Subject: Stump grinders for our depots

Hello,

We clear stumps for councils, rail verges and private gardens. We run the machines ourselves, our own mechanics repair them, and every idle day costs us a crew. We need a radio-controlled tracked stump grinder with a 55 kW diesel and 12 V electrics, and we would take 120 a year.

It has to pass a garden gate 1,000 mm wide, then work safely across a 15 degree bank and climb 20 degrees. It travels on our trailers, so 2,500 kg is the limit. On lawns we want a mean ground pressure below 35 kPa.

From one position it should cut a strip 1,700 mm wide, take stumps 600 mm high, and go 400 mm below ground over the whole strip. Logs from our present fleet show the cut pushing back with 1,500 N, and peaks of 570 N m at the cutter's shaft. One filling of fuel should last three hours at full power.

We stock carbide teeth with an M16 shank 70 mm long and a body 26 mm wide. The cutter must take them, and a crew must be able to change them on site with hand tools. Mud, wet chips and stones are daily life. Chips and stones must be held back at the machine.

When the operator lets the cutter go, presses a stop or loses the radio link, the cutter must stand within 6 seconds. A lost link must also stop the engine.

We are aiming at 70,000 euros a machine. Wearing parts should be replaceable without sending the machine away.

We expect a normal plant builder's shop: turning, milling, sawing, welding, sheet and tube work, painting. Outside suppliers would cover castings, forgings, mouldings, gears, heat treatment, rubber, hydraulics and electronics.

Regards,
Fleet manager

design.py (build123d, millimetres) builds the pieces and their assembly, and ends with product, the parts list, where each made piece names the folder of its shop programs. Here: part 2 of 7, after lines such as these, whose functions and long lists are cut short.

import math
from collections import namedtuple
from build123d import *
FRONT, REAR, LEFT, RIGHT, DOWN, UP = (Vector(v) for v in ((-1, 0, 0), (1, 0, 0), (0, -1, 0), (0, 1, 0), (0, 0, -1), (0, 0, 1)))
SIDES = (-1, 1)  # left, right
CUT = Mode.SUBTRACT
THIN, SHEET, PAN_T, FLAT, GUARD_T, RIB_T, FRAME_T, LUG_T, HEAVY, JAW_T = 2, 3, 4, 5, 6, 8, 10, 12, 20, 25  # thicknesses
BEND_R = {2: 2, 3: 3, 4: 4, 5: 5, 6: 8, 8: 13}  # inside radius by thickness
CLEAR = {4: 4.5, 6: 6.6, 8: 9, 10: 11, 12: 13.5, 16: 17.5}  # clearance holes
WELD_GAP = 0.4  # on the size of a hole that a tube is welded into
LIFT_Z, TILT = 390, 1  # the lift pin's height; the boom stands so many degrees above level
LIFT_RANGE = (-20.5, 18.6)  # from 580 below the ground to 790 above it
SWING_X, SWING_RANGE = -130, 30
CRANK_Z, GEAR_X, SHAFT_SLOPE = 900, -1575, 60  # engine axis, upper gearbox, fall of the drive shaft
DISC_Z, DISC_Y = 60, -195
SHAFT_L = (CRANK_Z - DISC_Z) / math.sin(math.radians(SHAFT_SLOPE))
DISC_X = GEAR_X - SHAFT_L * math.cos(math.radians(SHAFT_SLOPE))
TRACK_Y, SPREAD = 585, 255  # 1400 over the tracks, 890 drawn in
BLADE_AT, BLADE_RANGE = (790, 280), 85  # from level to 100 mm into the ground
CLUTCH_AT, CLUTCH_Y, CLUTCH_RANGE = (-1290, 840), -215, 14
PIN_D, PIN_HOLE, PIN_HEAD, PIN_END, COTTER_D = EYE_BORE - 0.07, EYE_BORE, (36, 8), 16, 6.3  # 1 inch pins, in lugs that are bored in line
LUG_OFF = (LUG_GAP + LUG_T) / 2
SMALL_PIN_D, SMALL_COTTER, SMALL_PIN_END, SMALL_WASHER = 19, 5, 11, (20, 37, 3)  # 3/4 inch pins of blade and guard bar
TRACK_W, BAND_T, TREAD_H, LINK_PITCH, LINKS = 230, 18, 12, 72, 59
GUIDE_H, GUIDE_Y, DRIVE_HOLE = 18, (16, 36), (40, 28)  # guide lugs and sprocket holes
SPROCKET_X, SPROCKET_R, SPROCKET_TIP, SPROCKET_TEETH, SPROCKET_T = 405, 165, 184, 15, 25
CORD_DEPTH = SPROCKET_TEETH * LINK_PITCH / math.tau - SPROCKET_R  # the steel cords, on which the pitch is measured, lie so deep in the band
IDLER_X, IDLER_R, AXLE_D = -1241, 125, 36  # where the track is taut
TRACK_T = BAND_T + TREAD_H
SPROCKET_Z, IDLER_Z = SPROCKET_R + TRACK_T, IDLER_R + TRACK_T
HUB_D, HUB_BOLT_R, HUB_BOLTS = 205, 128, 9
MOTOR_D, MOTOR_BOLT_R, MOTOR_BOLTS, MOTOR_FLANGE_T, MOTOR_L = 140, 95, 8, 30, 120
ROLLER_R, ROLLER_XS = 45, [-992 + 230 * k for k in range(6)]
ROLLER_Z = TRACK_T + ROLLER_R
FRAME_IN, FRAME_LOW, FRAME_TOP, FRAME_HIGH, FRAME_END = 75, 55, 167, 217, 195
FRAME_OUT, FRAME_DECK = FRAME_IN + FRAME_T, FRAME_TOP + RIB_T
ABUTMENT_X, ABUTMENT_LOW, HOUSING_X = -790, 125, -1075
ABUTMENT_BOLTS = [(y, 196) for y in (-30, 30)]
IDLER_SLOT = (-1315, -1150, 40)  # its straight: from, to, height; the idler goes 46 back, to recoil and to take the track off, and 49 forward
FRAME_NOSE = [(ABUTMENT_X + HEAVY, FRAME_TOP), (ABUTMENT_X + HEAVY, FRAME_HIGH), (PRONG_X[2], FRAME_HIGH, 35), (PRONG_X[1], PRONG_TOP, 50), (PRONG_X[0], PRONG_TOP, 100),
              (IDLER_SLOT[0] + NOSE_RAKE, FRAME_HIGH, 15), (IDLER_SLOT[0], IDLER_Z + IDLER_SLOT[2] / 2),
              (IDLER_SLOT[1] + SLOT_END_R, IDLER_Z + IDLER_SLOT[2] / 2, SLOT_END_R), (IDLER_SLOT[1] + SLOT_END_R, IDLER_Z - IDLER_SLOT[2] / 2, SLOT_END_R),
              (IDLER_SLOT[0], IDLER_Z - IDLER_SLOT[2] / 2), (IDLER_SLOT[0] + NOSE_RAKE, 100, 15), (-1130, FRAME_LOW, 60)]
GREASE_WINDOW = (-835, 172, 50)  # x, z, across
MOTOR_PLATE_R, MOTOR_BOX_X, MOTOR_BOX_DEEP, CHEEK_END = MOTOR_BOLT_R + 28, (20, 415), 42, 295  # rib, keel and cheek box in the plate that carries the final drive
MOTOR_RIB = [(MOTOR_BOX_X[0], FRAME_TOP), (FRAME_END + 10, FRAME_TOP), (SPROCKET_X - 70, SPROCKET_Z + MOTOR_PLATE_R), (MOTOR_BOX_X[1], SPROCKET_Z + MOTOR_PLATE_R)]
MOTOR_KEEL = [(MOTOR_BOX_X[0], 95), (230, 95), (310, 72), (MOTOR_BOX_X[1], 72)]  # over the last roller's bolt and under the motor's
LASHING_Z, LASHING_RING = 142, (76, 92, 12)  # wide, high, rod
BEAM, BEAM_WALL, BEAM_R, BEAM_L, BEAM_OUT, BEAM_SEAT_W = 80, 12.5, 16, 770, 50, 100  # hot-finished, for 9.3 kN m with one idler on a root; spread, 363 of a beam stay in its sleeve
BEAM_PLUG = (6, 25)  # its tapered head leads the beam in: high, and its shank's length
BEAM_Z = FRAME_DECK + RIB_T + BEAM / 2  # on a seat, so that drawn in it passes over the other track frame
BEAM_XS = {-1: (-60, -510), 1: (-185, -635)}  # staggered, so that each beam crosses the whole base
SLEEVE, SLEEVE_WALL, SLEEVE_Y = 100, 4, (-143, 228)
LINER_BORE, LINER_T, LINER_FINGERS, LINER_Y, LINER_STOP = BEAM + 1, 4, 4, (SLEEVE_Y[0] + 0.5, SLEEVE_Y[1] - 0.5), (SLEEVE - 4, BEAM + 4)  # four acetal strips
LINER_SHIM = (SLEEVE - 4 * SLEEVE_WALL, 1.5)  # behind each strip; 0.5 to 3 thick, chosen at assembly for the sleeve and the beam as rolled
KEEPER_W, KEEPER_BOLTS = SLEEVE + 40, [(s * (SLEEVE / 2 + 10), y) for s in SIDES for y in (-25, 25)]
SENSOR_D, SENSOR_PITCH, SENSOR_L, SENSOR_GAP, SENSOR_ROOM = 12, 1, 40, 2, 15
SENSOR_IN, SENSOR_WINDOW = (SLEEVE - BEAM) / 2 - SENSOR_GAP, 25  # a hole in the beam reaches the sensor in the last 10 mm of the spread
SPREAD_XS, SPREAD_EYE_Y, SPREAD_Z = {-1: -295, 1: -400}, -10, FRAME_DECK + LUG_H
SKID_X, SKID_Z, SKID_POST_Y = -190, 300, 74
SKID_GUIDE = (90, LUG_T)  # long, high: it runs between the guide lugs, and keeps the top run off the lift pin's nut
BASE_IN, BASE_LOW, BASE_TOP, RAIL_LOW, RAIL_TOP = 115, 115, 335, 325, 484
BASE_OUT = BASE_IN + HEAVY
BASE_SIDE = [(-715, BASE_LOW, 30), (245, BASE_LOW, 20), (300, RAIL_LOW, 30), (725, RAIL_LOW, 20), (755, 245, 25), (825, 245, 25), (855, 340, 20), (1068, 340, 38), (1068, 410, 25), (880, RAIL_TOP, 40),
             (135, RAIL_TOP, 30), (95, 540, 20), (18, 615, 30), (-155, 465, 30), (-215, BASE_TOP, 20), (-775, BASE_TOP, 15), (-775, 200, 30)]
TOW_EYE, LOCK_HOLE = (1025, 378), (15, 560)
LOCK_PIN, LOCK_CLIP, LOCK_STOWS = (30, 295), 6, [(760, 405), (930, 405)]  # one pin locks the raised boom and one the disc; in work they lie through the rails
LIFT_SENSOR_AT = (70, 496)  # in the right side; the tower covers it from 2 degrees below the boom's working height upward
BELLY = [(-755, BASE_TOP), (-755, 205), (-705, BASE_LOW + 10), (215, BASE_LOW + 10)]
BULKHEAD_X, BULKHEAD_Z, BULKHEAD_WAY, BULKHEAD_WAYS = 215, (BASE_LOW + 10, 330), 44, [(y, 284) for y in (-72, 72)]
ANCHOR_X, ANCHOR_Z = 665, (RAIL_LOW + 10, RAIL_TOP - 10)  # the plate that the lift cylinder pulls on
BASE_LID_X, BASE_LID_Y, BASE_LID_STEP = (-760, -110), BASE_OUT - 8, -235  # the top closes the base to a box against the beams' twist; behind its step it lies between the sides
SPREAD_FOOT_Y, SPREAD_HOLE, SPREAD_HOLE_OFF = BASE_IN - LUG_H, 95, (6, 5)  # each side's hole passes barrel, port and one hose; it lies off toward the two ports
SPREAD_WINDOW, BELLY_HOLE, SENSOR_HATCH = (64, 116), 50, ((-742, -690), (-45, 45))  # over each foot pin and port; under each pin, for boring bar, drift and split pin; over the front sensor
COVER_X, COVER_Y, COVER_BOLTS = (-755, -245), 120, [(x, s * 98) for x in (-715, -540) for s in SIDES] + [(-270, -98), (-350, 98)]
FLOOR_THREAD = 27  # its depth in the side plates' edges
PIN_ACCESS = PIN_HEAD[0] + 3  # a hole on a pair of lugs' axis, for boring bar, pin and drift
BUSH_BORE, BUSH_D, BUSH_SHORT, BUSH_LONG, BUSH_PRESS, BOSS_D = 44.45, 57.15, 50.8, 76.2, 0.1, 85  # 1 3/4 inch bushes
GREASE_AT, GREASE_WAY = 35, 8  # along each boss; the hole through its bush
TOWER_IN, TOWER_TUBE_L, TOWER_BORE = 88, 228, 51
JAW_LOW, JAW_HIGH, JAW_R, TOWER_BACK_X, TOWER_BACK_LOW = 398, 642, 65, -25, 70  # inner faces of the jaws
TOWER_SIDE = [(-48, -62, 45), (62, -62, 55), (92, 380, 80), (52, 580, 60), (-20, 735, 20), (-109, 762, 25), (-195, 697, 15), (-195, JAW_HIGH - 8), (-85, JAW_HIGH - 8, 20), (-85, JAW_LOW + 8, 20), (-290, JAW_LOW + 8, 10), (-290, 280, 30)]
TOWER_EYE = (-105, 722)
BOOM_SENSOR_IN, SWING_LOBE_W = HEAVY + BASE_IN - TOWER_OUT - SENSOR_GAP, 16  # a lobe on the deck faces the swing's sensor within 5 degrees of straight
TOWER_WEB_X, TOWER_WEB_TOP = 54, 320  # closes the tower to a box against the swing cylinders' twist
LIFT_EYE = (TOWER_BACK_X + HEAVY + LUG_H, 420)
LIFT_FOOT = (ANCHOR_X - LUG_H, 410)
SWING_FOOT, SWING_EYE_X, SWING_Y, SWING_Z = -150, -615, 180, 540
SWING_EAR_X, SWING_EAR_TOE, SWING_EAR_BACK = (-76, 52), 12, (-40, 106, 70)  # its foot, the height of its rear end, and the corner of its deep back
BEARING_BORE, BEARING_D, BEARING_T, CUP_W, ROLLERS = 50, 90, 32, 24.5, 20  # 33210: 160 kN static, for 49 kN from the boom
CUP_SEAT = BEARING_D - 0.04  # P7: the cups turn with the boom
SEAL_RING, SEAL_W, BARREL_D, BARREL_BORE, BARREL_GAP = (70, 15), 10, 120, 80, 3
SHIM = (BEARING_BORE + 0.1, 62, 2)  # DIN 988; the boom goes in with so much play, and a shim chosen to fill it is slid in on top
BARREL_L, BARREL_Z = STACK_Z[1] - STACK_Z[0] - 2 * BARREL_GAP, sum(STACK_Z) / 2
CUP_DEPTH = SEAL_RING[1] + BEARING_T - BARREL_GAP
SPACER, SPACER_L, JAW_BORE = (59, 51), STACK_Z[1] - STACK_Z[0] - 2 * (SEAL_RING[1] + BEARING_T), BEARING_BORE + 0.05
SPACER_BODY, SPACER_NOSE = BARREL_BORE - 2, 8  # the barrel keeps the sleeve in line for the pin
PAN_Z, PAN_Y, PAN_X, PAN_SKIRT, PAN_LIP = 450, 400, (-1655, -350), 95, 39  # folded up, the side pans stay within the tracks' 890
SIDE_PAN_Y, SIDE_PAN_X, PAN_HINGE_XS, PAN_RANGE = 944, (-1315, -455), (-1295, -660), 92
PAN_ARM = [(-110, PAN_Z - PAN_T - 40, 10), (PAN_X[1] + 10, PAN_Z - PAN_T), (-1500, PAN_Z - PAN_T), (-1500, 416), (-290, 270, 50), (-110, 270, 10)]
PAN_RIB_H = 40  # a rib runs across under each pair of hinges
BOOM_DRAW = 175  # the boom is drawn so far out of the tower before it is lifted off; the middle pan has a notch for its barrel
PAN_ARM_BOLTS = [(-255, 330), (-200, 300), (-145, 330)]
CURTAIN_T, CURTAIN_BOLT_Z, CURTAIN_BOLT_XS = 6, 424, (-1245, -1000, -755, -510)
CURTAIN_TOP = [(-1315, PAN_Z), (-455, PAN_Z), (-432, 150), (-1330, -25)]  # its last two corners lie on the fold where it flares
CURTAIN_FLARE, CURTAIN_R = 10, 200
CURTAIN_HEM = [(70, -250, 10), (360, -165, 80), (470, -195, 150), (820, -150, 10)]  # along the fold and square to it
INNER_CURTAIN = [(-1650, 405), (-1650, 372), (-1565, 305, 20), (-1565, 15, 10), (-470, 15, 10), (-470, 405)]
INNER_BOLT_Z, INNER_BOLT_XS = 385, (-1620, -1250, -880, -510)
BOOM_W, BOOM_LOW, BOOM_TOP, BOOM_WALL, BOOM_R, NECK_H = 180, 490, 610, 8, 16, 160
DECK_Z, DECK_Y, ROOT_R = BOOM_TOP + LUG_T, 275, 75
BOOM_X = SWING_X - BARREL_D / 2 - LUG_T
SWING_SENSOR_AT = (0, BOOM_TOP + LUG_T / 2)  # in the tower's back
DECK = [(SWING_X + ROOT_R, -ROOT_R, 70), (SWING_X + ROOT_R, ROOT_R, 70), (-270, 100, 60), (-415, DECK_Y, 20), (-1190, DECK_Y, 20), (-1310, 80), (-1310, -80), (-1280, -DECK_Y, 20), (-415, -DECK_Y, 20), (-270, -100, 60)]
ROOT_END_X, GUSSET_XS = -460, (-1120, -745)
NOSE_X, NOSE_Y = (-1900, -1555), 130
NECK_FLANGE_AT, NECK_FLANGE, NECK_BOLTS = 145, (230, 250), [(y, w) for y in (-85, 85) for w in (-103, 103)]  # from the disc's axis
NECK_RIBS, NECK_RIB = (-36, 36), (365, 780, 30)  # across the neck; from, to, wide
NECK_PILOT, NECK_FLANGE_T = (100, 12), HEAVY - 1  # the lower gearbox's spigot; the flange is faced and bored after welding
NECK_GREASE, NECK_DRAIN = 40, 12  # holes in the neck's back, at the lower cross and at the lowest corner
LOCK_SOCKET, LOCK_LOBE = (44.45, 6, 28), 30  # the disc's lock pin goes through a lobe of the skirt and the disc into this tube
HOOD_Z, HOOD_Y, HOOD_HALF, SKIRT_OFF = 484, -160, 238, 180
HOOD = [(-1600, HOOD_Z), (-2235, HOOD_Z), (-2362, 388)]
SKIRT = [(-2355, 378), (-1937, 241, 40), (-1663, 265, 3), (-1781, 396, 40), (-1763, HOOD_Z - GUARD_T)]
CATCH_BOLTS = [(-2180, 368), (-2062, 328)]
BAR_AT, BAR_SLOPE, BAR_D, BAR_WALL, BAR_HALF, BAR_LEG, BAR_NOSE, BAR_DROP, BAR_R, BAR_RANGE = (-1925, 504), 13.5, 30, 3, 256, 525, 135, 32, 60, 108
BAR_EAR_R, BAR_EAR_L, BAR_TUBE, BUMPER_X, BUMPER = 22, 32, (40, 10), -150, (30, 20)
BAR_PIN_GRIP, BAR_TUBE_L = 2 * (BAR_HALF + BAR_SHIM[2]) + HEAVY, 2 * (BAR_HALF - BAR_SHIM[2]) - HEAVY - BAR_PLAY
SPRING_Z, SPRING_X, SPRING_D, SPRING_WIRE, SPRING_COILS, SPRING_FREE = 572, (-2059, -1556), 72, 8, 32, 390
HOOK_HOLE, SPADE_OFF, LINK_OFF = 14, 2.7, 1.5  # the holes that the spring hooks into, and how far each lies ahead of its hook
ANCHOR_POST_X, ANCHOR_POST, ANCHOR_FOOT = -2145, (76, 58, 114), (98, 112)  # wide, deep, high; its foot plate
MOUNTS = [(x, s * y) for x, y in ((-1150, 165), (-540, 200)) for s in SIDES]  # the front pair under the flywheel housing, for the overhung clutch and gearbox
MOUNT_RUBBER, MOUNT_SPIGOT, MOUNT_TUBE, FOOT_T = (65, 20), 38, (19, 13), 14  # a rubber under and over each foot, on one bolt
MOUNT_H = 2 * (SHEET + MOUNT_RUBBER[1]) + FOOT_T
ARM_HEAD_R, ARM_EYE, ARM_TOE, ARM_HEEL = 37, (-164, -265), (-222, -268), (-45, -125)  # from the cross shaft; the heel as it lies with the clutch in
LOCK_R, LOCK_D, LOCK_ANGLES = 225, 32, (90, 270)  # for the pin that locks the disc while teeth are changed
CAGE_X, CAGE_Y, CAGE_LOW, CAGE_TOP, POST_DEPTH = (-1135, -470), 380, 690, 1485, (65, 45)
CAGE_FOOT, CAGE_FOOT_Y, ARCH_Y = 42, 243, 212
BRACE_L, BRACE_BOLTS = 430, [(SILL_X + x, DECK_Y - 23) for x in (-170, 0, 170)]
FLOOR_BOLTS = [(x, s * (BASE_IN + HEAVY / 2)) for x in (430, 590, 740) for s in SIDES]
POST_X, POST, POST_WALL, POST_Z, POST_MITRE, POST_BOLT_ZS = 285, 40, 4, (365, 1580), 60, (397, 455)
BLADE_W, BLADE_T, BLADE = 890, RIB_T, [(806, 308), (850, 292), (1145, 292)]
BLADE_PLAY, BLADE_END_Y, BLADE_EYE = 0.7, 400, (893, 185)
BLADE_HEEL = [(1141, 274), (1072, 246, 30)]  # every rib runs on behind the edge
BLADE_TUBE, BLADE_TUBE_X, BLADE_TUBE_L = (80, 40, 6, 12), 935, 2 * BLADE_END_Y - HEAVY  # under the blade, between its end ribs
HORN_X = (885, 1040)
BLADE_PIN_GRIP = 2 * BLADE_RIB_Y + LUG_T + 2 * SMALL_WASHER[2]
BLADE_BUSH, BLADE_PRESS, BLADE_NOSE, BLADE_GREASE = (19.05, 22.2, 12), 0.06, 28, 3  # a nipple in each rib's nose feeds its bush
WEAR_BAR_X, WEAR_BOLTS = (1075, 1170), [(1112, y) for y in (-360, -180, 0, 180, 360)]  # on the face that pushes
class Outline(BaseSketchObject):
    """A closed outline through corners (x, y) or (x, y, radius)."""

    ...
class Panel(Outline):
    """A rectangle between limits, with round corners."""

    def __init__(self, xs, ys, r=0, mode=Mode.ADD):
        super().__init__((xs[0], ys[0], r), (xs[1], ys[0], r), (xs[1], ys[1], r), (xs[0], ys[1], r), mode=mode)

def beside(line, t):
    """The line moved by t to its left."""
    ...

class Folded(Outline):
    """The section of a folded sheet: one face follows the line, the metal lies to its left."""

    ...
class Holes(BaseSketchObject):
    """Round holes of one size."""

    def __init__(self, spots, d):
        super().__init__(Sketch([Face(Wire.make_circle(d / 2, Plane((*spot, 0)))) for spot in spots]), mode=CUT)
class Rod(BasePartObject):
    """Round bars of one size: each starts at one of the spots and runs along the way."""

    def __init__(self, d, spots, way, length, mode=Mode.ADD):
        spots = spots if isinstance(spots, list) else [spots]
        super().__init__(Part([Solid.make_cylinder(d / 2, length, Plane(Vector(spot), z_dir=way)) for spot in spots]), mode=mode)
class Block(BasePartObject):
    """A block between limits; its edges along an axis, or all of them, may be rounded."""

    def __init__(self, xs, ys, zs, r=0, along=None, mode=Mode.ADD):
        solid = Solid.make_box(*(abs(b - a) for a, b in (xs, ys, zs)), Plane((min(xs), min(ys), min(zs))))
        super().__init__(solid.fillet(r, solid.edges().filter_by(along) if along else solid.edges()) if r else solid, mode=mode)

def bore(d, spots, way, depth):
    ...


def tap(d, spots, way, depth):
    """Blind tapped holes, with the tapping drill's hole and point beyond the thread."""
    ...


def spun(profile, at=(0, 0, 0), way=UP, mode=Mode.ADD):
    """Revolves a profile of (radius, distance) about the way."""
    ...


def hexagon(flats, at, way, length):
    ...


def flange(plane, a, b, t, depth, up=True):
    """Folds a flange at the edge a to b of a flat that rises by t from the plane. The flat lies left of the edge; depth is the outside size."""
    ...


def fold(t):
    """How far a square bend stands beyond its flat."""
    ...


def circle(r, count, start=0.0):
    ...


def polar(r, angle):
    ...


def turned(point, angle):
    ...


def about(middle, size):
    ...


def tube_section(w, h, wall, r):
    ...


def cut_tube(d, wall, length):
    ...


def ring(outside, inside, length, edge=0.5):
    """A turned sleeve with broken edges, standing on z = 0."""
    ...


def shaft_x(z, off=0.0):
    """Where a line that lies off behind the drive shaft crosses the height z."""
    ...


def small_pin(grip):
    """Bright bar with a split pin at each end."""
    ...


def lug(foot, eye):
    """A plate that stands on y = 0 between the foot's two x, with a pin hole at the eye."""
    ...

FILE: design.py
def make_engine_mount_rubber():
    (d, high), end = MOUNT_RUBBER, MOUNT_H / 2 - 0.5
    with BuildPart() as rubber:
        spun([(MOUNT_TUBE[0] / 2, SHEET), (d / 2 - 1, SHEET, 3), (d / 2 - 1, SHEET + high, 3), (MOUNT_SPIGOT / 2, SHEET + high), (MOUNT_SPIGOT / 2, end, 1), (MOUNT_TUBE[0] / 2, end)])
    return rubber.part


# ================================================================ track units
TRACK_RISE = 2 * math.atan2(SPROCKET_Z - IDLER_Z, SPROCKET_X - IDLER_X)  # of the top run
TRACK_ARCS = ((SPROCKET_R + CORD_DEPTH) * (math.pi + TRACK_RISE), (IDLER_R + CORD_DEPTH) * (math.pi - TRACK_RISE))
TRACK_L = sum(TRACK_ARCS) + 2 * (SPROCKET_X - IDLER_X)  # along the cords: LINKS x LINK_PITCH


def track_link(k):
    """A link's place on the track's inner face: x runs along it, y points inward. Link 0 lies behind the sprocket."""
    run, s = SPROCKET_X - IDLER_X, (k * TRACK_L / LINKS + (SPROCKET_R + CORD_DEPTH) * math.pi / 2) % TRACK_L
    for (x, z), r, start, arc in (((SPROCKET_X, SPROCKET_Z), SPROCKET_R, -math.pi / 2, TRACK_ARCS[0]), ((IDLER_X, IDLER_Z), IDLER_R, math.pi / 2 + TRACK_RISE, TRACK_ARCS[1])):
        if s <= arc + run:
            return Pos(x, z) * Rot(0, 0, math.degrees(start + min(s, arc) / (r + CORD_DEPTH))) * Pos(r, max(s - arc, 0)) * Rot(0, 0, 90)
        s -= arc + run


def track_loop(off, mode=Mode.ADD):
    rise, far, near = math.degrees(TRACK_RISE) / 2, SPROCKET_R + off, IDLER_R + off
    wheels = (((SPROCKET_X, SPROCKET_Z), far, (-90, rise, 90 + 2 * rise)), ((IDLER_X, IDLER_Z), near, (90 + 2 * rise, 180 + rise, 270)))
    rear, front = ([Vector(centre) + Vector(polar(r, angle)) for angle in angles] for centre, r, angles in wheels)
    add(Face(Wire([Edge.make_three_point_arc(*rear), Edge.make_line(rear[2], front[0]), Edge.make_three_point_arc(*front), Edge.make_line(front[2], rear[0])])), mode=mode)


def make_track():
    with BuildPart() as track:
        with BuildSketch(Plane.XZ):
            track_loop(BAND_T)
            track_loop(0, CUT)
        extrude(amount=TRACK_W / 2, both=True)
        for s in SIDES:
            with BuildSketch(Plane.XZ.offset(s * GUIDE_Y[0])):  # tread bars, staggered
                with Locations(*[track_link(k + 0.5 + s / 8) for k in range(LINKS)]):
                    Outline((-22, 4 - BAND_T), (-15, -TRACK_T), (15, -TRACK_T), (22, 4 - BAND_T))
            extrude(amount=s * (TRACK_W / 2 - GUIDE_Y[0]))
            with BuildSketch(Plane.XZ.offset(s * GUIDE_Y[0])):
                with Locations(*[track_link(k + 0.5) for k in range(LINKS)]):
                    Outline((-16, -3), (16, -3), (8, GUIDE_H), (-8, GUIDE_H))
            extrude(amount=s * (GUIDE_Y[1] - GUIDE_Y[0]))
        with BuildSketch(Plane.XZ):
            with Locations(*[track_link(k) for k in range(LINKS)]):
                Panel(about(0, DRIVE_HOLE[0]), (-TRACK_T, 3))
        extrude(amount=DRIVE_HOLE[1] / 2, both=True, mode=CUT)
        for x in (IDLER_X, SPROCKET_X):
            Block(about(x, 80), about(0, 2 * TRACK_W), (-5, 0), mode=CUT)  # the ground flattens the bars under the wheels
    return track.part


def make_sprocket():
    with BuildPart() as sprocket:
        with BuildSketch():
            Circle(SPROCKET_R)
            with PolarLocations(0, SPROCKET_TEETH):
                Outline((SPROCKET_R - 4, -17), (SPROCKET_TIP, -7, 4), (SPROCKET_TIP, 7, 4), (SPROCKET_R - 4, 17))
            Holes([(0, 0)], HUB_D + 0.5)
            Holes(circle(HUB_BOLT_R, HUB_BOLTS), CLEAR[12])
        extrude(amount=SPROCKET_T / 2, both=True)
    return sprocket.part


def make_track_motor():
    """z points outward from the track's middle."""
    with BuildPart() as motor:
        Rod(2 * MOTOR_BOLT_R + 30, (0, 0, -FRAME_IN), UP, MOTOR_FLANGE_T)
        Rod(MOTOR_D, (0, 0, -FRAME_IN), DOWN, MOTOR_L - 40)
        Block(about(0, 90), about(0, 90), (-FRAME_IN - MOTOR_L, -FRAME_IN), 8, Axis.Z)
        Rod(130, (0, 0, -FRAME_IN), UP, 120)
        bore(12, [(*p, -FRAME_IN) for p in circle(MOTOR_BOLT_R, MOTOR_BOLTS, 22.5)], UP, MOTOR_FLANGE_T)
    return motor.part


def make_track_hub():
    back, r = MOTOR_FLANGE_T - FRAME_IN, HUB_D / 2
    with BuildPart() as hub:
        spun([(65.05, back), (r + 6, back), (r + 6, -31), (HUB_BOLT_R + 16, -31), (HUB_BOLT_R + 16, -SPROCKET_T / 2), (r, -SPROCKET_T / 2), (r, 90, 5), (r - 12, 90), (r - 12, 86), (r - 16, 86), (r - 18, 94), (0, 94), (0, 46), (65.05, 46)])
        for spot in circle(55, 2, 110):
            hexagon(17, (*spot, 94), UP, 4)  # oil plugs
        bore(12, [(*p, -SPROCKET_T / 2) for p in circle(HUB_BOLT_R, HUB_BOLTS)], DOWN, 19)
    return hub.part


def make_roller():
    with BuildPart() as roller:
        half = [(AXLE_D / 2 + 0.05, 70), (ROLLER_R, 70, 4), (ROLLER_R, GUIDE_Y[1] + 4, 2), (24, GUIDE_Y[1] + 2)]
        spun([*half, *[(r, -z, *edge) for r, z, *edge in half[::-1]]])
    return roller.part


def make_roller_axle():
    with BuildPart() as axle:
        Rod(AXLE_D, (0, 0, -FRAME_IN), UP, 2 * FRAME_IN)
        for s in SIDES:
            Rod(AXLE_D + 14, (0, 0, s * FRAME_IN), DOWN * s, 4.8)
            bore(12, (0, 0, s * FRAME_IN), DOWN * s, 28)
    return axle.part


def make_idler():
    with BuildPart() as idler:
        half = [(AXLE_D / 2 + 0.05, 44), (40, 44), (46, 12), (88, 12), (92, 38), (IDLER_R - GUIDE_H - 3, 38), (IDLER_R - GUIDE_H - 3, 14), (IDLER_R, 13)]
        spun([*half, *[(r, -z) for r, z in half[::-1]]])
    return idler.part


def make_tensioner():
    """Axle, slide blocks, fork, recoil spring and grease cylinder; the origin is the idler's middle."""
    end, bridge = ABUTMENT_X - IDLER_X, IDLER_R + 12
    with BuildPart() as yoke:
        Rod(AXLE_D, (0, -FRAME_IN, 0), RIGHT, 2 * FRAME_IN)
        for s in SIDES:
            Block((-45, 45), (s * 44.2, s * FRAME_OUT), about(0, IDLER_SLOT[2] - 0.6))
            Block((0, bridge + 20), (s * 48, s * (FRAME_IN - 1)), about(0, 50))
        Block((bridge, bridge + 20), about(0, 2 * FRAME_IN - 2), about(0, 50))
        coils = [(r, bridge + 24 + 22 * k + step, edge) for k in range(9) for r, step, edge in ((20, 0, 0), (36, 0, 7), (36, 16, 7), (20, 16, 0))]
        spun([(0, bridge), (20, bridge), *coils, (20, end - 75), (28, end - 75), (28, end), (0, end)], way=REAR)
        Block((end - 20, end), about(0, 90), (-25, 55), 6, Axis.X)
        Rod(14, (GREASE_WINDOW[0] - IDLER_X, -45, 10), RIGHT, 90)
        bore(10, [(end, y, z - IDLER_Z) for y, z in ABUTMENT_BOLTS], FRONT, 20)
    return yoke.part


def make_outer_frame_plate():
    with BuildPart() as plate:
        with BuildSketch(Plane.XZ):
            Outline(*FRAME_NOSE, (FRAME_END + 15, FRAME_LOW, 40), (FRAME_END + 15, FRAME_TOP, 12))
            Holes([(x, ROLLER_Z) for x in ROLLER_XS], CLEAR[12])
            Holes([GREASE_WINDOW[:2]], GREASE_WINDOW[2])
        extrude(amount=FRAME_T / 2, both=True)
    return plate.part


def make_inner_frame_plate():
    with BuildPart() as plate:
        with BuildSketch(Plane.XZ):
            r = MOTOR_PLATE_R
            Outline(*FRAME_NOSE, (SPROCKET_X - 60, FRAME_LOW, 100), (SPROCKET_X + r, SPROCKET_Z - r, 110), (SPROCKET_X + r, SPROCKET_Z + r, 110), (*MOTOR_RIB[2], BEND_R[RIB_T]), (*MOTOR_RIB[1], fold(RIB_T)))
            Holes([(x, ROLLER_Z) for x in ROLLER_XS], CLEAR[12])
            with Locations((SPROCKET_X, SPROCKET_Z)):
                Holes([(0, 0)], MOTOR_D + 0.5)
                Holes(circle(MOTOR_BOLT_R, MOTOR_BOLTS, 22.5), CLEAR[12])
        extrude(amount=FRAME_T / 2, both=True)
    return plate.part


def make_right_motor_rib():
    """Lies on the inner frame plate's edge: narrow beside the frame's top, and wide over the motor's flange."""
    (_, knee, head, _), near = MOTOR_RIB, FRAME_IN - MOTOR_FLANGE_T
    with BuildPart() as rib:
        with BuildSketch(Plane.XZ.offset(near)):
            Folded(MOTOR_RIB, RIB_T)
        extrude(amount=FRAME_OUT + MOTOR_BOX_DEEP - near)
        with BuildSketch(Plane.XZ):
            with Locations(Location(knee, math.degrees(math.atan2(head[1] - knee[1], head[0] - knee[0])))):
                Panel((-300, 45), about(0, 600))
        extrude(amount=FRAME_IN + FRAME_T / 2, mode=CUT)
    return rib.part


def make_left_motor_rib():
    with BuildPart() as rib:
        add(mirror(make_right_motor_rib(), Plane.XZ, mode=Mode.PRIVATE))
    return rib.part


def make_motor_keel():
    with BuildPart() as keel:
        with BuildSketch(Plane.XZ):
            Folded(MOTOR_KEEL, RIB_T)
        extrude(amount=MOTOR_BOX_DEEP / 2, both=True)
    return keel.part


def make_motor_cheek():
    """Closes rib and keel to a box, as far as the motor's bolts. It covers half their edges, for the weld."""
    def up_to_end(line):
        start, knee, (x, z), _ = beside(line, RIB_T / 2)
        return [start, (*knee, fold(RIB_T)), (CHEEK_END, knee[1] + (z - knee[1]) * (CHEEK_END - knee[0]) / (x - knee[0]))]

    with BuildPart() as cheek:
        with BuildSketch(Plane.XZ):
            Outline(*up_to_end(MOTOR_KEEL), *up_to_end(MOTOR_RIB)[::-1])
        extrude(amount=RIB_T / 2, both=True)
    return cheek.part


def make_lashing_ring():
    """Its saddle is welded to a face at z = 0; the ring hangs along -y, and is drawn fast in it"""
    wide, high, rod = LASHING_RING
    with BuildPart() as lashing:
        with BuildSketch(Plane.XY.offset(1), mode=Mode.PRIVATE) as loop:
            Outline((-wide / 2, 0, 14), (-wide / 2, -high, wide / 2 - 1), (wide / 2, -high, wide / 2 - 1), (wide / 2, 0, 14))
        path = Pos(0, 0, 1 + rod / 2) * loop.sketch_local.wire()
        with BuildSketch(Plane((0, 0, 1 + rod / 2), z_dir=REAR)):
            Circle(rod / 2)
        sweep(path=path)
        Block(about(0, 40), about(0, 28), (0, rod + 6), 4, Axis.X)
    return lashing.part


def frame_lid(xs):
    with BuildPart() as plate:
        with BuildSketch():
            Panel(xs, about(0, 2 * FRAME_IN + FRAME_T))
        extrude(amount=RIB_T)
    return plate.part


def make_frame_top():
    return frame_lid((ABUTMENT_X + HEAVY, FRAME_END))


def make_spring_housing_top():
    return frame_lid((HOUSING_X, ABUTMENT_X + HEAVY / 2))


def make_abutment():
    with BuildPart() as plate:
        with BuildSketch(Plane.YZ):
            Panel(about(0, 2 * FRAME_IN), (ABUTMENT_LOW, FRAME_HIGH))
            Holes(ABUTMENT_BOLTS, CLEAR[10])
        extrude(amount=HEAVY)
    return plate.part


BEAM_WINDOW_AT = TRACK_Y + BEAM_OUT + 3  # from the beam's outer end


def make_slide_beam():
    with BuildPart() as beam:
        extrude(tube_section(BEAM, BEAM, BEAM_WALL, BEAM_R), BEAM_L)
        bore(SENSOR_WINDOW, (0, 0, BEAM_WINDOW_AT), REAR, BEAM)
    return beam.part


def make_beam_plug():
    high, shank = BEAM_PLUG
    with BuildPart() as plug:
        with BuildSketch():
            RectangleRounded(BEAM, BEAM, BEAM_R)
        extrude(amount=high, taper=30)
        extrude(tube_section(BEAM - 2 * BEAM_WALL, BEAM - 2 * BEAM_WALL, SHEET, BEAM_R - BEAM_WALL), -shank)
    return plug.part


def make_beam_seat():
    with BuildPart() as seat:
        with BuildSketch():
            Panel(about(0, BEAM_SEAT_W), (5 - FRAME_IN, BEAM_OUT))
        extrude(amount=RIB_T)
    return seat.part


def make_beam_cap():
    with BuildPart() as cap:
        with BuildSketch(Plane.XZ):
            Outline((-58, 0), (58, 0), (46, RIB_T + BEAM + 6, 6), (-46, RIB_T + BEAM + 6, 6))
        extrude(amount=RIB_T / 2, both=True)
    return cap.part


def make_skid_post():
    with BuildPart() as post:
        with BuildSketch(Plane.XZ):
            Panel(about(0, 36), (FRAME_DECK, SKID_Z - RIB_T))
        extrude(amount=LUG_T / 2, both=True)
    return post.part


def make_skid():
    with BuildPart() as skid:
        with BuildSketch(Plane.XZ):
            Folded([(100, -18), (50, 0), (-50, 0), (-100, -18)], RIB_T)
        extrude(amount=SKID_POST_Y + LUG_T, both=True)
    return skid.part


def make_skid_guide():
    """Its pointed ends lead the guide lugs past."""
    (long, high), half = SKID_GUIDE, GUIDE_Y[0] - 2
    with BuildPart() as guide:
        with BuildSketch():
            end = [(long / 2 - 25, -half, 20), (long / 2 - 2, -5, 4), (long / 2 - 2, 5, 4), (long / 2 - 25, half, 20)]
            Outline(*end, *[(-x, -y, r) for x, y, r in end])
        extrude(amount=high)
    return guide.part

# ================================================================ base
def base_side(s):
    with BuildPart() as plate:
        with BuildSketch(Plane.XZ):
            Outline(*BASE_SIDE)
            Holes([(0, LIFT_Z)], BOSS_D + WELD_GAP)
            Holes([TOW_EYE, LOCK_HOLE], 36)
            Holes([(SPREAD_XS[s] + s * SPREAD_HOLE_OFF[0], SPREAD_Z + SPREAD_HOLE_OFF[1])], SPREAD_HOLE)
            Holes([LIFT_FOOT], PIN_ACCESS)
            Holes(LOCK_STOWS, LOCK_PIN[0] + 1)
            if s > 0:
                Holes([LIFT_SENSOR_AT], SENSOR_D)
            with Locations(*[(x, BEAM_Z) for xs in BEAM_XS.values() for x in xs]):
                RectangleRounded(SLEEVE + WELD_GAP, SLEEVE + WELD_GAP, 2 * SLEEVE_WALL, mode=CUT)
            Holes([(POST_X, z) for z in POST_BOLT_ZS], 12)
            Holes([BLADE_AT], SMALL_PIN_D + 0.25)
        extrude(amount=HEAVY / 2, both=True)
        tap(12, [(x, 0, RAIL_TOP) for x, y in FLOOR_BOLTS if y > 0], DOWN, FLOOR_THREAD)
    return plate.part


def make_left_base_side():
    return base_side(-1)


def make_right_base_side():
    return base_side(1)


def make_belly_plate():
    with BuildPart() as plate:
        with BuildSketch(Plane.XZ):
            Folded(BELLY, RIB_T)
        extrude(amount=BASE_IN, both=True)
        bore(BELLY_HOLE, [(SPREAD_XS[s], -s * SPREAD_FOOT_Y, BASE_LOW) for s in SIDES], UP, 2 * HEAVY)
    return plate.part


def make_base_top():
    (front, rear), (wide, long) = BASE_LID_X, SPREAD_WINDOW
    with BuildPart() as plate:
        with BuildSketch():
            half = [(front, BASE_LID_Y, 8), (BASE_LID_STEP, BASE_LID_Y), (BASE_LID_STEP, BASE_IN), (rear, BASE_IN)]
            Outline(*half, *[(x, -y, *r) for x, y, *r in half[::-1]])
            with Locations(*[(SPREAD_XS[s], -s * (SPREAD_FOOT_Y + wide / 2 - 6 - long / 2)) for s in SIDES]):
                SlotOverall(long, wide, rotation=90, mode=CUT)
            Panel(*SENSOR_HATCH, 15, mode=CUT)
            Holes(COVER_BOLTS, 8)
        extrude(amount=LUG_T)
    return plate.part


def make_bulkhead():
    with BuildPart() as plate:
        with BuildSketch(Plane.YZ):
            Panel(about(0, 2 * BASE_IN), BULKHEAD_Z)
            Holes(BULKHEAD_WAYS, BULKHEAD_WAY)
        extrude(amount=HEAVY)
    return plate.part


def make_lift_anchor():
    with BuildPart() as plate:
        with BuildSketch(Plane.YZ):
            Panel(about(0, 2 * BASE_IN), ANCHOR_Z)
        extrude(amount=JAW_T)
    return plate.part


def make_base_cover():
    with BuildPart() as cover:
        with BuildSketch():
            Panel(COVER_X, about(0, 2 * COVER_Y), 8)
            Holes(COVER_BOLTS, CLEAR[8])
        extrude(amount=SHEET)
    return cover.part


def make_sleeve():
    """z runs outward to the mouth, y is up. All four are tapped for a proximity sensor, so that any fits any place."""
    with BuildPart() as sleeve:
        extrude(Plane.XY.offset(SLEEVE_Y[0]) * tube_section(SLEEVE, SLEEVE, SLEEVE_WALL, 2 * SLEEVE_WALL), SLEEVE_Y[1] - SLEEVE_Y[0])
        bore(SENSOR_D, (0, 0, 0), REAR, SLEEVE)
    return sleeve.part


def make_liner():
    """The top strip. Its fingers lock into its neighbours', so that four stand as a tube."""
    inside, outside, step = LINER_BORE / 2, LINER_BORE / 2 + LINER_T, (LINER_Y[1] - LINER_Y[0]) / LINER_FINGERS
    with BuildPart() as liner:
        with BuildSketch(Plane.XZ.offset(-inside)):
            Panel(about(0, 2 * outside), LINER_Y)
            for k in range(LINER_FINGERS):
                Panel(about((-1) ** (k + 1) * outside, 2 * LINER_T), about(LINER_Y[0] + (k + 0.5) * step, step + 0.5), mode=CUT)
            Holes([(0, 0)], SENSOR_ROOM)
        extrude(amount=-LINER_T)
    return liner.part


def make_liner_shim():
    with BuildPart() as shim:
        with BuildSketch(Plane.XZ.offset(-LINER_BORE / 2 - LINER_T)):
            Panel(about(0, LINER_SHIM[0]), LINER_Y, 3)
            Holes([(0, 0)], SENSOR_ROOM + 5)
        extrude(amount=-LINER_SHIM[1])
    return shim.part


def make_liner_stop():
    """A frame on the sleeve's far end: the beam passes, the liner does not."""
    outside, inside = LINER_STOP
    with BuildPart() as frame:
        extrude(tube_section(outside, outside, (outside - inside) / 2, 12), -GUARD_T)
    return frame.part


def keeper(window, r, hole, t):
    with BuildPart() as plate:
        with BuildSketch():
            RectangleRounded(KEEPER_W, KEEPER_W, 16)
            RectangleRounded(window, window, r, mode=CUT)
            Holes(KEEPER_BOLTS, hole)
        extrude(amount=t)
    return plate.part


def make_keeper_pad():
    """A collar round the sleeve's mouth, where the beam bears hardest."""
    return keeper(SLEEVE + WELD_GAP / 2, 2 * SLEEVE_WALL, 8, -HEAVY)


def make_liner_keeper():
    """Covers the ends of liners and shims at the sleeve's mouth."""
    return keeper(LINER_STOP[1], 6, CLEAR[8], GUARD_T)


def make_proximity_sensor(deep):
    with BuildPart() as sensor:
        Rod(SENSOR_D, (0, 0, -deep), UP, SENSOR_L)
        hexagon(17, (0, 0, 0), UP, 4)  # lock nut
    return sensor.part


def make_pivot_boss():
    with BuildPart() as boss:
        add(ring(BOSS_D, BUSH_D, BUSH_SHORT, 1))
        bore(6, (0, 0, GREASE_AT), REAR, BOSS_D)  # grease nipple
    return boss.part


def make_short_bush():
    with BuildPart() as bush:
        add(ring(BUSH_D + BUSH_PRESS, BUSH_BORE + BUSH_PRESS, BUSH_SHORT, 1))
        bore(GREASE_WAY, (0, 0, GREASE_AT), REAR, BUSH_D)
    return bush.part


def make_long_bush():
    return ring(BUSH_D + BUSH_PRESS, BUSH_BORE + BUSH_PRESS, BUSH_LONG, 1)


# ================================================================ blade, which pushes chips back into the hole on its wear bar
def blade_underside():
    return beside(BLADE, -BLADE_T)


def make_blade():
    with BuildPart() as blade:
        with BuildSketch(Plane.XZ):
            Folded(BLADE[::-1], BLADE_T)
        extrude(amount=BLADE_W / 2, both=True)
        Block((0, HORN_X[0]), about(0, 2 * (BASE_OUT + BLADE_PLAY)), (0, 400), mode=CUT)  # room for the rails
        bore(CLEAR[12], [(*p, BLADE[2][1]) for p in WEAR_BOLTS], DOWN, BLADE_T)
    return blade.part


def make_blade_tube():
    with BuildPart() as tube:
        extrude(tube_section(*BLADE_TUBE), BLADE_TUBE_L / 2, both=True)
    return tube.part


def tube_notch():
    """Where a rib or horn straddles the blade's tube."""
    wide, high, _, r = BLADE_TUBE
    with BuildPart() as notch:
        Block(about(BLADE_TUBE_X, wide + WELD_GAP), about(0, 2 * LUG_T), about(blade_underside()[2][1], 2 * high + WELD_GAP), r, Axis.Y)
    return notch.part


def blade_rib(t, *nose):
    start, knee, end = blade_underside()
    with BuildPart() as rib:
        with BuildSketch(Plane.XZ):
            Outline(start, (*knee, fold(BLADE_T)), (BLADE_HEEL[0][0], end[1]), *BLADE_HEEL, *nose)
        extrude(amount=t / 2, both=True)
    return rib.part


def blade_rib_blank():
    x, z = BLADE_AT
    with BuildPart() as rib:
        add(blade_rib(LUG_T, (BLADE_TUBE_X + 40, 205, 40), (BLADE_TUBE_X - 55, 200, 40), (x - BLADE_NOSE, z - BLADE_NOSE, 20), (x - BLADE_NOSE, z + BLADE_NOSE, 20)))
        add(tube_notch(), mode=CUT)
    return rib.part


def make_blade_rib():
    x, z = BLADE_AT
    with BuildPart() as rib:
        add(blade_rib_blank())
        bore(BLADE_BUSH[1], (x, -LUG_T, z), RIGHT, 2 * LUG_T)
        bore(6, (x, 0, z), FRONT, BLADE_NOSE)  # grease nipple
    return rib.part


def make_blade_end_rib():
    return blade_rib(HEAVY, (BLADE_TUBE_X + 50, 236, 100), (BLADE[0][0] + 70, 236, 30), (BLADE[0][0] + 4, 280, 10))


def make_blade_horn():
    top = blade_underside()[2][1]
    with BuildPart() as horn:
        with Locations(Location((0, 0, top), (-90, 0, 0))):
            add(lug(HORN_X, (BLADE_EYE[0], top - BLADE_EYE[1])))
        add(tube_notch(), mode=CUT)
    return horn.part


def make_blade_bush():
    with BuildPart() as bush:
        add(ring(BLADE_BUSH[1] + BLADE_PRESS, BLADE_BUSH[0] + 2 * BLADE_PRESS, BLADE_BUSH[2], 0.4))
        bore(BLADE_GREASE, (0, 0, BLADE_BUSH[2] / 2), REAR, BLADE_BUSH[1])
    return bush.part


def make_blade_pin():
    return small_pin(BLADE_PIN_GRIP)


def make_wear_bar():
    with BuildPart() as bar:
        with BuildSketch():
            Panel(WEAR_BAR_X, about(0, BLADE_W), 4)
            Holes(WEAR_BOLTS, CLEAR[12])
        extrude(amount=FRAME_T)
    return bar.part


# ================================================================ tower and swing bearing
def make_tower_side():
    with BuildPart() as plate:
        with BuildSketch(Plane.XZ):
            Outline(*TOWER_SIDE)
            Holes([(0, 0)], BOSS_D + WELD_GAP)
            Holes([LIFT_EYE], PIN_ACCESS)  # the lift cylinder's pin goes in here
            Holes([TOWER_EYE], 30)
            Holes([turned((LOCK_HOLE[0], LOCK_HOLE[1] - LIFT_Z), TILT + LIFT_RANGE[1])], LOCK_PIN[0] + 2)  # meets the base's lock holes at full lift
            Holes(PAN_ARM_BOLTS, 16)
        extrude(amount=HEAVY / 2, both=True)
    return plate.part


def make_tower_tube():
    with BuildPart() as tube:
        half = [(TOWER_BORE / 2, TOWER_TUBE_L / 2 - BUSH_LONG), (BUSH_D / 2, TOWER_TUBE_L / 2 - BUSH_LONG), (BUSH_D / 2, TOWER_TUBE_L / 2 - 1), (BUSH_D / 2 + 1, TOWER_TUBE_L / 2),
                (BOSS_D / 2 - 1, TOWER_TUBE_L / 2), (BOSS_D / 2, TOWER_TUBE_L / 2 - 1)]
        spun([*half, *[(r, -z) for r, z in half[::-1]]])
        bore(6, (0, 0, 0), REAR, BOSS_D)  # grease nipple
    return tube.part


def make_tower_back():
    with BuildPart() as plate:
        with BuildSketch(Plane.YZ):
            Panel(about(0, 2 * TOWER_IN), (TOWER_BACK_LOW, JAW_HIGH + JAW_T + 10))
            Holes([SWING_SENSOR_AT], SENSOR_D)
        extrude(amount=HEAVY)
    return plate.part


def make_tower_web():
    with BuildPart() as plate:
        with BuildSketch(Plane.YZ):
            Panel(about(0, 2 * TOWER_IN), (TOWER_BACK_LOW, TOWER_WEB_TOP))
        extrude(amount=FRAME_T)
    return plate.part


def make_tower_tie():
    """Behind the back, in line with a left and a right swing ear: it carries their moment across the tower"""
    with BuildPart() as plate:
        with BuildSketch():
            Panel((TOWER_BACK_X + HEAVY, SWING_EAR_X[1]), about(0, 2 * TOWER_IN))
        extrude(amount=HEAVY / 2, both=True)
    return plate.part


def make_tower_jaw():
    back = TOWER_BACK_X - SWING_X
    with BuildPart() as jaw:
        with BuildSketch():
            Outline((back, -TOWER_IN), (back, TOWER_IN), (-JAW_R, TOWER_IN, 35), (-JAW_R, -TOWER_IN, 35))
            Holes([(0, 0)], JAW_BORE)
        extrude(amount=JAW_T)
    return jaw.part


def make_swing_barrel():
    with BuildPart() as barrel:
        half = [(BARREL_BORE / 2, BARREL_L / 2 - CUP_DEPTH), (CUP_SEAT / 2, BARREL_L / 2 - CUP_DEPTH), (CUP_SEAT / 2, BARREL_L / 2 - 1), (CUP_SEAT / 2 + 1, BARREL_L / 2),
                (BARREL_D / 2 - 1, BARREL_L / 2), (BARREL_D / 2, BARREL_L / 2 - 1)]
        spun([*half, *[(r, -z) for r, z in half[::-1]]])
        bore(6, (0, 0, 0), LEFT, BARREL_D)  # grease nipple
    return barrel.part


def make_bearing_cup():
    """The cup's back lies on z = 0, the cone's back at z = BEARING_T."""
    with BuildPart() as cup:
        spun([(35.4, 0), (BEARING_D / 2, 0, 1.5), (BEARING_D / 2, CUP_W), (42.15, CUP_W)])
    return cup.part


def make_bearing_cone():
    with BuildPart() as cone:
        spun([(BEARING_BORE / 2, 0, 1.5), (29.5, 0), (29.5, 4.6), (28.2, 4.6), (32.9, 27.6), (36, 27.6), (36, BEARING_T), (BEARING_BORE / 2, BEARING_T, 1.5)])
        with Locations(*[Rot(0, 0, 360 * k / ROLLERS) * Pos(34.8, 0, 15.2) * Rot(0, 13.4, 0) for k in range(ROLLERS)]):
            Cone(4.2, 4.97, 22)
    return cone.part


def make_grease_seal():
    inside, outside = SEAL_RING[0] / 2, BEARING_D / 2
    with BuildPart() as seal:
        spun([(outside, 0), (outside, SEAL_W), (outside - 2, SEAL_W), (outside - 2, 2), (inside + 3, 2), (inside + 3, 8), (inside, 7), (inside + 1, 0)])
    return seal.part


def make_seal_ring():
    return ring(SEAL_RING[0], SHIM[0], SEAL_RING[1], 1)


def make_bearing_sleeve():
    (nose, inside), end = SPACER, SPACER_L / 2
    with BuildPart() as sleeve:
        half = [(inside / 2, end - 1), (inside / 2 + 1, end), (nose / 2 - 0.5, end), (nose / 2, end - 0.5), (nose / 2, end - SPACER_NOSE), (SPACER_BODY / 2 - 1, end - SPACER_NOSE), (SPACER_BODY / 2, end - SPACER_NOSE - 1)]
        spun([*half, *[(r, -z) for r, z in half[::-1]]])
    return sleeve.part


# ================================================================ pans and curtains
PAN_PLANE = Plane.XY.offset(PAN_Z - PAN_T)


def make_middle_pan():
    y, front = PAN_Y - fold(PAN_T), PAN_X[0] + fold(PAN_T)
    with BuildPart() as pan:
        with BuildSketch(PAN_PLANE):
            Panel((front, PAN_X[1]), (-y, y))
            Holes([(SWING_X - BOOM_DRAW, 0)], BARREL_D + 10)
        extrude(amount=PAN_T)
        flange(PAN_PLANE, (front + 4, -y), (PAN_X[1], -y), PAN_T, PAN_SKIRT, up=False)
        flange(PAN_PLANE, (PAN_X[1], y), (front + 4, y), PAN_T, PAN_SKIRT, up=False)
        flange(PAN_PLANE, (front, y - 4), (front, 4 - y), PAN_T, PAN_LIP, up=False)
        bore(CLEAR[8], [(x, -PAN_Y, INNER_BOLT_Z) for x in INNER_BOLT_XS], RIGHT, 2 * PAN_Y)
    return pan.part


def make_pan_arm():
    with BuildPart() as arm:
        with BuildSketch(Plane.XZ):
            Outline(*PAN_ARM)
            Holes(PAN_ARM_BOLTS, CLEAR[16])
            for x in PAN_HINGE_XS:
                Panel(about(x, LUG_T + WELD_GAP), about(PAN_Z - PAN_T, 2 * PAN_RIB_H), mode=CUT)
        extrude(amount=LUG_T / 2, both=True)
    return arm.part


def make_pan_rib():
    with BuildPart() as rib:
        with BuildSketch(Plane.YZ):
            Panel(about(0, 2 * (PAN_Y - PAN_T) - WELD_GAP), (-PAN_RIB_H, 0), BEND_R[PAN_T] + 2)
        extrude(amount=LUG_T / 2, both=True)
    return rib.part


def make_right_pan():
    inner, outer, rear = PAN_Y + fold(PAN_T), SIDE_PAN_Y - fold(PAN_T), SIDE_PAN_X[1] - fold(PAN_T)
    tip, corner = Vector(PAN_X[0] + 20, inner), Vector(SIDE_PAN_X[0] + 5, outer)
    slant = (tip - corner).normalized()
    with BuildPart() as pan:
        with BuildSketch(PAN_PLANE):
            Outline((tip.X, inner), (rear, inner), (rear, outer), (corner.X, outer))
        extrude(amount=PAN_T)
        flange(PAN_PLANE, (rear - 4, outer), (corner.X + 10, outer), PAN_T, PAN_LIP + 4, up=False)
        flange(PAN_PLANE, (rear, inner + 4), (rear, outer - 4), PAN_T, PAN_LIP, up=False)
        flange(PAN_PLANE, tuple(corner + slant * 10)[:2], tuple(tip - slant * 25)[:2], PAN_T, PAN_LIP, up=False)
        flange(PAN_PLANE, (PAN_HINGE_XS[0] - 120, inner), (rear - 4, inner), PAN_T, PAN_LIP, up=False)  # rests against the middle pan
        bore(CLEAR[8], [(x, SIDE_PAN_Y, CURTAIN_BOLT_Z) for x in CURTAIN_BOLT_XS], LEFT, PAN_T)
    return pan.part


def make_left_pan():
    with BuildPart() as pan:
        add(mirror(make_right_pan(), Plane.XZ, mode=Mode.PRIVATE))
    return pan.part


def make_left_curtain():
    """Hangs from the pan's outer lip, and flares out below a slanting fold."""
    rear, front = (Vector(x, 0, z) for x, z in CURTAIN_TOP[2:])
    along, width = (rear - front).normalized(), (rear - front).length
    crease = Plane(front, along, LEFT)
    axis = Axis(front + LEFT * (CURTAIN_R + CURTAIN_T), along)
    swing = Pos(axis.position) * Location((0, 0, 0), along, -CURTAIN_FLARE) * Pos(-axis.position)
    with BuildPart() as curtain:
        with BuildSketch(Plane.XZ):
            Outline(*CURTAIN_TOP)
            Holes([(x, CURTAIN_BOLT_Z) for x in CURTAIN_BOLT_XS], CLEAR[8])
        extrude(amount=CURTAIN_T)
        with BuildSketch(Plane(front, along, along.cross(LEFT))):
            Panel((0, width), (0, CURTAIN_T))
        revolve(axis=Axis(axis.position, -along), revolution_arc=CURTAIN_FLARE)
        with BuildSketch(Plane(swing * crease.location)):
            Outline((0, 0), *CURTAIN_HEM, (width, 0))
        extrude(amount=CURTAIN_T)
    return curtain.part


def make_right_curtain():
    with BuildPart() as curtain:
        add(mirror(make_left_curtain(), Plane.XZ, mode=Mode.PRIVATE))
    return curtain.part


def make_inner_curtain():
    with BuildPart() as curtain:
        with BuildSketch(Plane.XZ):
            Outline(*INNER_CURTAIN)
            Holes([(x, INNER_BOLT_Z) for x in INNER_BOLT_XS], CLEAR[8])
        extrude(amount=CURTAIN_T / 2, both=True)
    return curtain.part


def make_curtain_strap():
    with BuildPart() as strap:
        with BuildSketch(Plane.XZ):
            Panel((INNER_BOLT_XS[0] - 18, INNER_BOLT_XS[-1] + 18), about(INNER_BOLT_Z, 28), 5)
            Holes([(x, INNER_BOLT_Z) for x in INNER_BOLT_XS], CLEAR[8])
        extrude(amount=SHEET / 2, both=True)
    return strap.part


# ================================================================ boom
NECK_START, NECK_END = (CRANK_Z - BOOM_TOP) / math.sin(math.radians(SHAFT_SLOPE)), SHAFT_L - NECK_FLANGE_AT - NECK_FLANGE_T  # along the drive shaft
UPPER_STUB, LOWER_STUB, STUB_L, YOKE_L = 135, NECK_FLANGE_AT + 5, 55, 110  # where the splines start, and from there to a cross
NECK_HOLES = {NECK_GREASE: SHAFT_L - LOWER_STUB - YOKE_L, NECK_DRAIN: NECK_END - NECK_DRAIN}
HOOD_NOTCH_X, BOOM_NOSE_X = shaft_x(HOOD_Z - GUARD_T, -NECK_H / 2), shaft_x((BOOM_LOW + BOOM_TOP) / 2, NECK_H / 2)


def make_boom_tube():
    """Square at the root, mitred against the neck."""
    with BuildPart() as tube:
        extrude(Plane.YZ.offset(BOOM_X) * tube_section(BOOM_W, BOOM_TOP - BOOM_LOW, BOOM_WALL, BOOM_R), -1600)
        split(bisect_by=Plane((BOOM_NOSE_X, 0, 0), z_dir=Vector(polar(1, SHAFT_SLOPE - 90)[0], 0, polar(1, SHAFT_SLOPE - 90)[1])))
    return tube.part


def make_neck_tube():
    """x runs down the drive shaft from the upper gearbox; the top is mitred level."""
    with BuildPart() as tube:
        extrude(Plane.YZ.offset(NECK_END) * tube_section(BOOM_W, NECK_H, BOOM_WALL, BOOM_R), -NECK_END)
        split(bisect_by=Plane((NECK_START, 0, 0), z_dir=Vector(polar(1, 90 - SHAFT_SLOPE)[0], 0, polar(1, 90 - SHAFT_SLOPE)[1])))
        for hole, x in NECK_HOLES.items():
            bore(hole, (x, 0, 0), UP, NECK_H)
    return tube.part


def make_neck_plug():
    r = NECK_GREASE / 2
    with BuildPart() as plug:
        spun([(0, 4), (r + 5, 4, 2), (r + 5, 0), (r, 0), (r, -BOOM_WALL), (r + 1, -BOOM_WALL), (r - 2, -BOOM_WALL - 4), (r - 4, -BOOM_WALL - 4), (r - 4, 0), (0, 0)])
    return plug.part


def make_lock_socket():
    return cut_tube(*LOCK_SOCKET)


def neck_flange(t):
    with BuildPart() as plate:
        with BuildSketch(Plane.YZ):
            RectangleRounded(*NECK_FLANGE, 20)
            Holes([(0, 0)], NECK_PILOT[0])
            Holes(NECK_BOLTS, CLEAR[16])
        extrude(amount=t)
    return plate.part


def make_neck_flange():
    return neck_flange(NECK_FLANGE_T)


def make_neck_rib():
    with BuildPart() as rib:
        with BuildSketch(Plane.XZ):
            Panel(NECK_RIB[:2], about(0, NECK_RIB[2]), 6)
        extrude(amount=-RIB_T)
    return rib.part


def make_boom_end():
    with BuildPart() as plate:
        with BuildSketch(Plane.YZ):
            Panel(about(0, BOOM_W - 8), (BOOM_LOW, BOOM_TOP))
        extrude(amount=LUG_T)
    return plate.part


CLUTCH_STOP = (CLUTCH_Y - LUG_OFF, CLUTCH_AT[1] + ARM_HEEL[1])
CAGE_FEET = [(x, s * CAGE_FOOT_Y) for x in (CAGE_X[0] - 24, CAGE_X[1] + 24) for s in SIDES]
DECK_THREADS = CAGE_FEET + [(x, s * y) for s in SIDES for x, y in BRACE_BOLTS]


def make_deck():
    with BuildPart() as deck:
        with BuildSketch():
            Outline(*DECK)
            Panel((SWING_X, TOWER_BACK_X + HEAVY - BOOM_SENSOR_IN - SENSOR_GAP), about(0, SWING_LOBE_W), 3)
            Holes([(SWING_X, 0)], BARREL_D + WELD_GAP)
            Holes([(SWING_EYE_X, s * SWING_Y) for s in SIDES], PIN_HEAD[0] + 6)  # the swing cylinders' pins go in here
            Holes(MOUNTS, CLEAR[12])
            Holes(DECK_THREADS, 10)
        extrude(amount=LUG_T)
    return deck.part


def make_root_plate():
    with BuildPart() as plate:
        with BuildSketch():
            Outline((SWING_X + ROOT_R, -ROOT_R, 70), (SWING_X + ROOT_R, ROOT_R, 70), (ROOT_END_X + 120, ROOT_R), (ROOT_END_X, 30, 15), (ROOT_END_X, -30, 15), (ROOT_END_X + 120, -ROOT_R))
            Holes([(SWING_X, 0)], BARREL_D + WELD_GAP)
        extrude(amount=LUG_T)
    return plate.part


def make_deck_gusset():
    with BuildPart() as gusset:
        with BuildSketch(Plane.YZ):
            Outline((0, 0), (0, -100), (15, -100), (90, -30), (170, -12), (170, 0))
        extrude(amount=RIB_T / 2, both=True)
    return gusset.part


def make_nose_plate():
    with BuildPart() as plate:
        with BuildSketch():
            Panel(NOSE_X, about(0, 2 * NOSE_Y), 15)
            Panel((shaft_x(BOOM_TOP, 14 - NECK_H / 2), shaft_x(BOOM_TOP, NECK_H / 2 - 10)), about(0, BOOM_W - 30), 15, mode=CUT)
        extrude(amount=LUG_T)
    return plate.part


def make_hood():
    with BuildPart() as hood:
        with BuildSketch(Plane.XZ.offset(-HOOD_Y)):
            Folded(HOOD, GUARD_T)
        extrude(amount=HOOD_HALF, both=True)
        Block((HOOD_NOTCH_X, 0), (-BOOM_W / 2, BOOM_W), (0, BOOM_TOP), mode=CUT)
    return hood.part


def hood_underside():
    _, knee, nose = beside(HOOD, GUARD_T)
    return (*knee, BEND_R[GUARD_T]), tuple(Vector(nose) + (Vector(knee) - Vector(nose)).normalized() * 6)[:2]


def make_hood_skirt():
    lock = tuple(Vector(DISC_X, DISC_Z) + Vector(polar(LOCK_R, SHAFT_SLOPE)))[:2]
    with BuildPart() as skirt:
        with BuildSketch(Plane.XZ):
            Outline(*hood_underside(), *SKIRT[1:])
            with Locations(lock):
                Circle(LOCK_LOBE)
            Holes([lock], LOCK_D)
            Holes(CATCH_BOLTS, CLEAR[10])
        extrude(amount=GUARD_T / 2, both=True)
    return skirt.part


def make_hood_cheek():
    with BuildPart() as cheek:
        with BuildSketch(Plane.XZ):
            Outline(*hood_underside(), (shaft_x(330, -NECK_H / 2), 330), (HOOD_NOTCH_X, HOOD_Z - GUARD_T))
        extrude(amount=GUARD_T / 2, both=True)
    return cheek.part


def make_wheel_catch():
    """A wear strip inside the skirt, which a stone or a thrown tooth strikes first."""
    with BuildPart() as catch:
        with BuildSketch(Plane.XZ):
            SlotCenterPoint(tuple((Vector(CATCH_BOLTS[0]) + Vector(CATCH_BOLTS[1])) / 2)[:2], CATCH_BOLTS[0], 44)
            Holes(CATCH_BOLTS, 10)
        extrude(amount=-LUG_T)
    return catch.part


def make_bar_tube():
    return cut_tube(*BAR_TUBE, BAR_TUBE_L)


def bar_path():
    knee, (ahead, drop) = -BAR_LEG, polar(BAR_NOSE, BAR_DROP)
    half = [(-BAR_EAR_L, BAR_HALF, 0), (knee, BAR_HALF, 0), (knee - ahead, BAR_HALF, -drop)]
    return [(x, -y, z) for x, y, z in half] + half[::-1]

def make_guard_bar():
    with BuildPart() as bar:
        with BuildLine() as path:
            corners = [Vector(p) for p in bar_path()]
            start = corners[0]
            for a, b, c in zip(corners, corners[1:], corners[2:]):
                way, on = (b - a).normalized(), (c - b).normalized()
                back = BAR_R * math.tan(math.radians(way.get_angle(on)) / 2)
                Line(start, b - way * back)
                TangentArc(b - way * back, start := b + on * back, tangent=way)
            Line(start, corners[-1])
        with BuildSketch(Plane(corners[0], z_dir=FRONT)):
            Circle(BAR_D / 2)
            Circle(BAR_D / 2 - BAR_WALL, mode=CUT)
        sweep(path=path.line)
    return bar.part


def make_bar_ear():
    with BuildPart() as ear:
        with BuildSketch(Plane.XZ):
            Panel((-BAR_EAR_L, 0), about(0, 2 * BAR_EAR_R))
            Circle(BAR_EAR_R)
            Holes([(0, 0)], SMALL_PIN_D + 0.5)
        extrude(amount=HEAVY / 2, both=True)
    return ear.part


def make_bar_pin():
    return small_pin(BAR_PIN_GRIP)


def make_bumper_tab():
    with BuildPart() as tab:
        with BuildSketch():
            end = BAR_HALF + 20
            Outline((-20, SKIRT_OFF + GUARD_T / 2), (20, SKIRT_OFF + GUARD_T / 2), (20, end, 12), (-20, end, 12))
            Holes([(0, BAR_HALF)], 8)
        extrude(amount=FRAME_T / 2, both=True)
    return tab.part


def make_bumper():
    with BuildPart() as bumper:
        spun([(0, -10), (4, -10), (4, 0), (BUMPER[0] / 2, 0), (BUMPER[0] / 2, BUMPER[1], 4), (0, BUMPER[1])])
    return bumper.part


def make_spring_anchor():
    wide, deep, high = ANCHOR_POST
    with BuildPart() as post:
        with BuildSketch():
            Folded([(deep, wide / 2), (0, wide / 2), (0, -wide / 2), (deep, -wide / 2)], GUARD_T)
        extrude(amount=high)
        with BuildSketch(Plane.XZ):
            Outline((22, high), (deep, high - 50), (deep, high))
        extrude(amount=wide, both=True, mode=CUT)
        bore(CLEAR[12], (0, 0, SPRING_Z - HOOD_Z - GUARD_T), REAR, GUARD_T)
    return post.part


def make_anchor_foot():
    with BuildPart() as foot:
        with BuildSketch():
            RectangleRounded(*ANCHOR_FOOT, 8)
        extrude(amount=GUARD_T)
    return foot.part


SPADE_EYE, LINK_L = SPRING_X[0] - SPADE_OFF - ANCHOR_POST_X, CLUTCH_AT[0] + ARM_TOE[0] - SPRING_X[1] + LINK_OFF


def make_spade_bolt():
    """The origin lies on the anchor's front face; z points forward."""
    with BuildPart() as bolt:
        Rod(12, (0, 0, 55), DOWN, SPADE_EYE + 55 - 12)
        Block(about(0, 28), about(0, 8), (-SPADE_EYE - 16, -SPADE_EYE + 16), 10, Axis.Y)
        bore(HOOK_HOLE, (0, -5, -SPADE_EYE), RIGHT, 10)
    return bolt.part


def make_clutch_spring():
    with BuildPart() as spring:
        Rod(SPRING_D, (0, 0, 0), UP, SPRING_X[1] - SPRING_X[0])
        bore(SPRING_D - 2 * SPRING_WIRE, (0, 0, 0), UP, SPRING_X[1] - SPRING_X[0])
    return spring.part
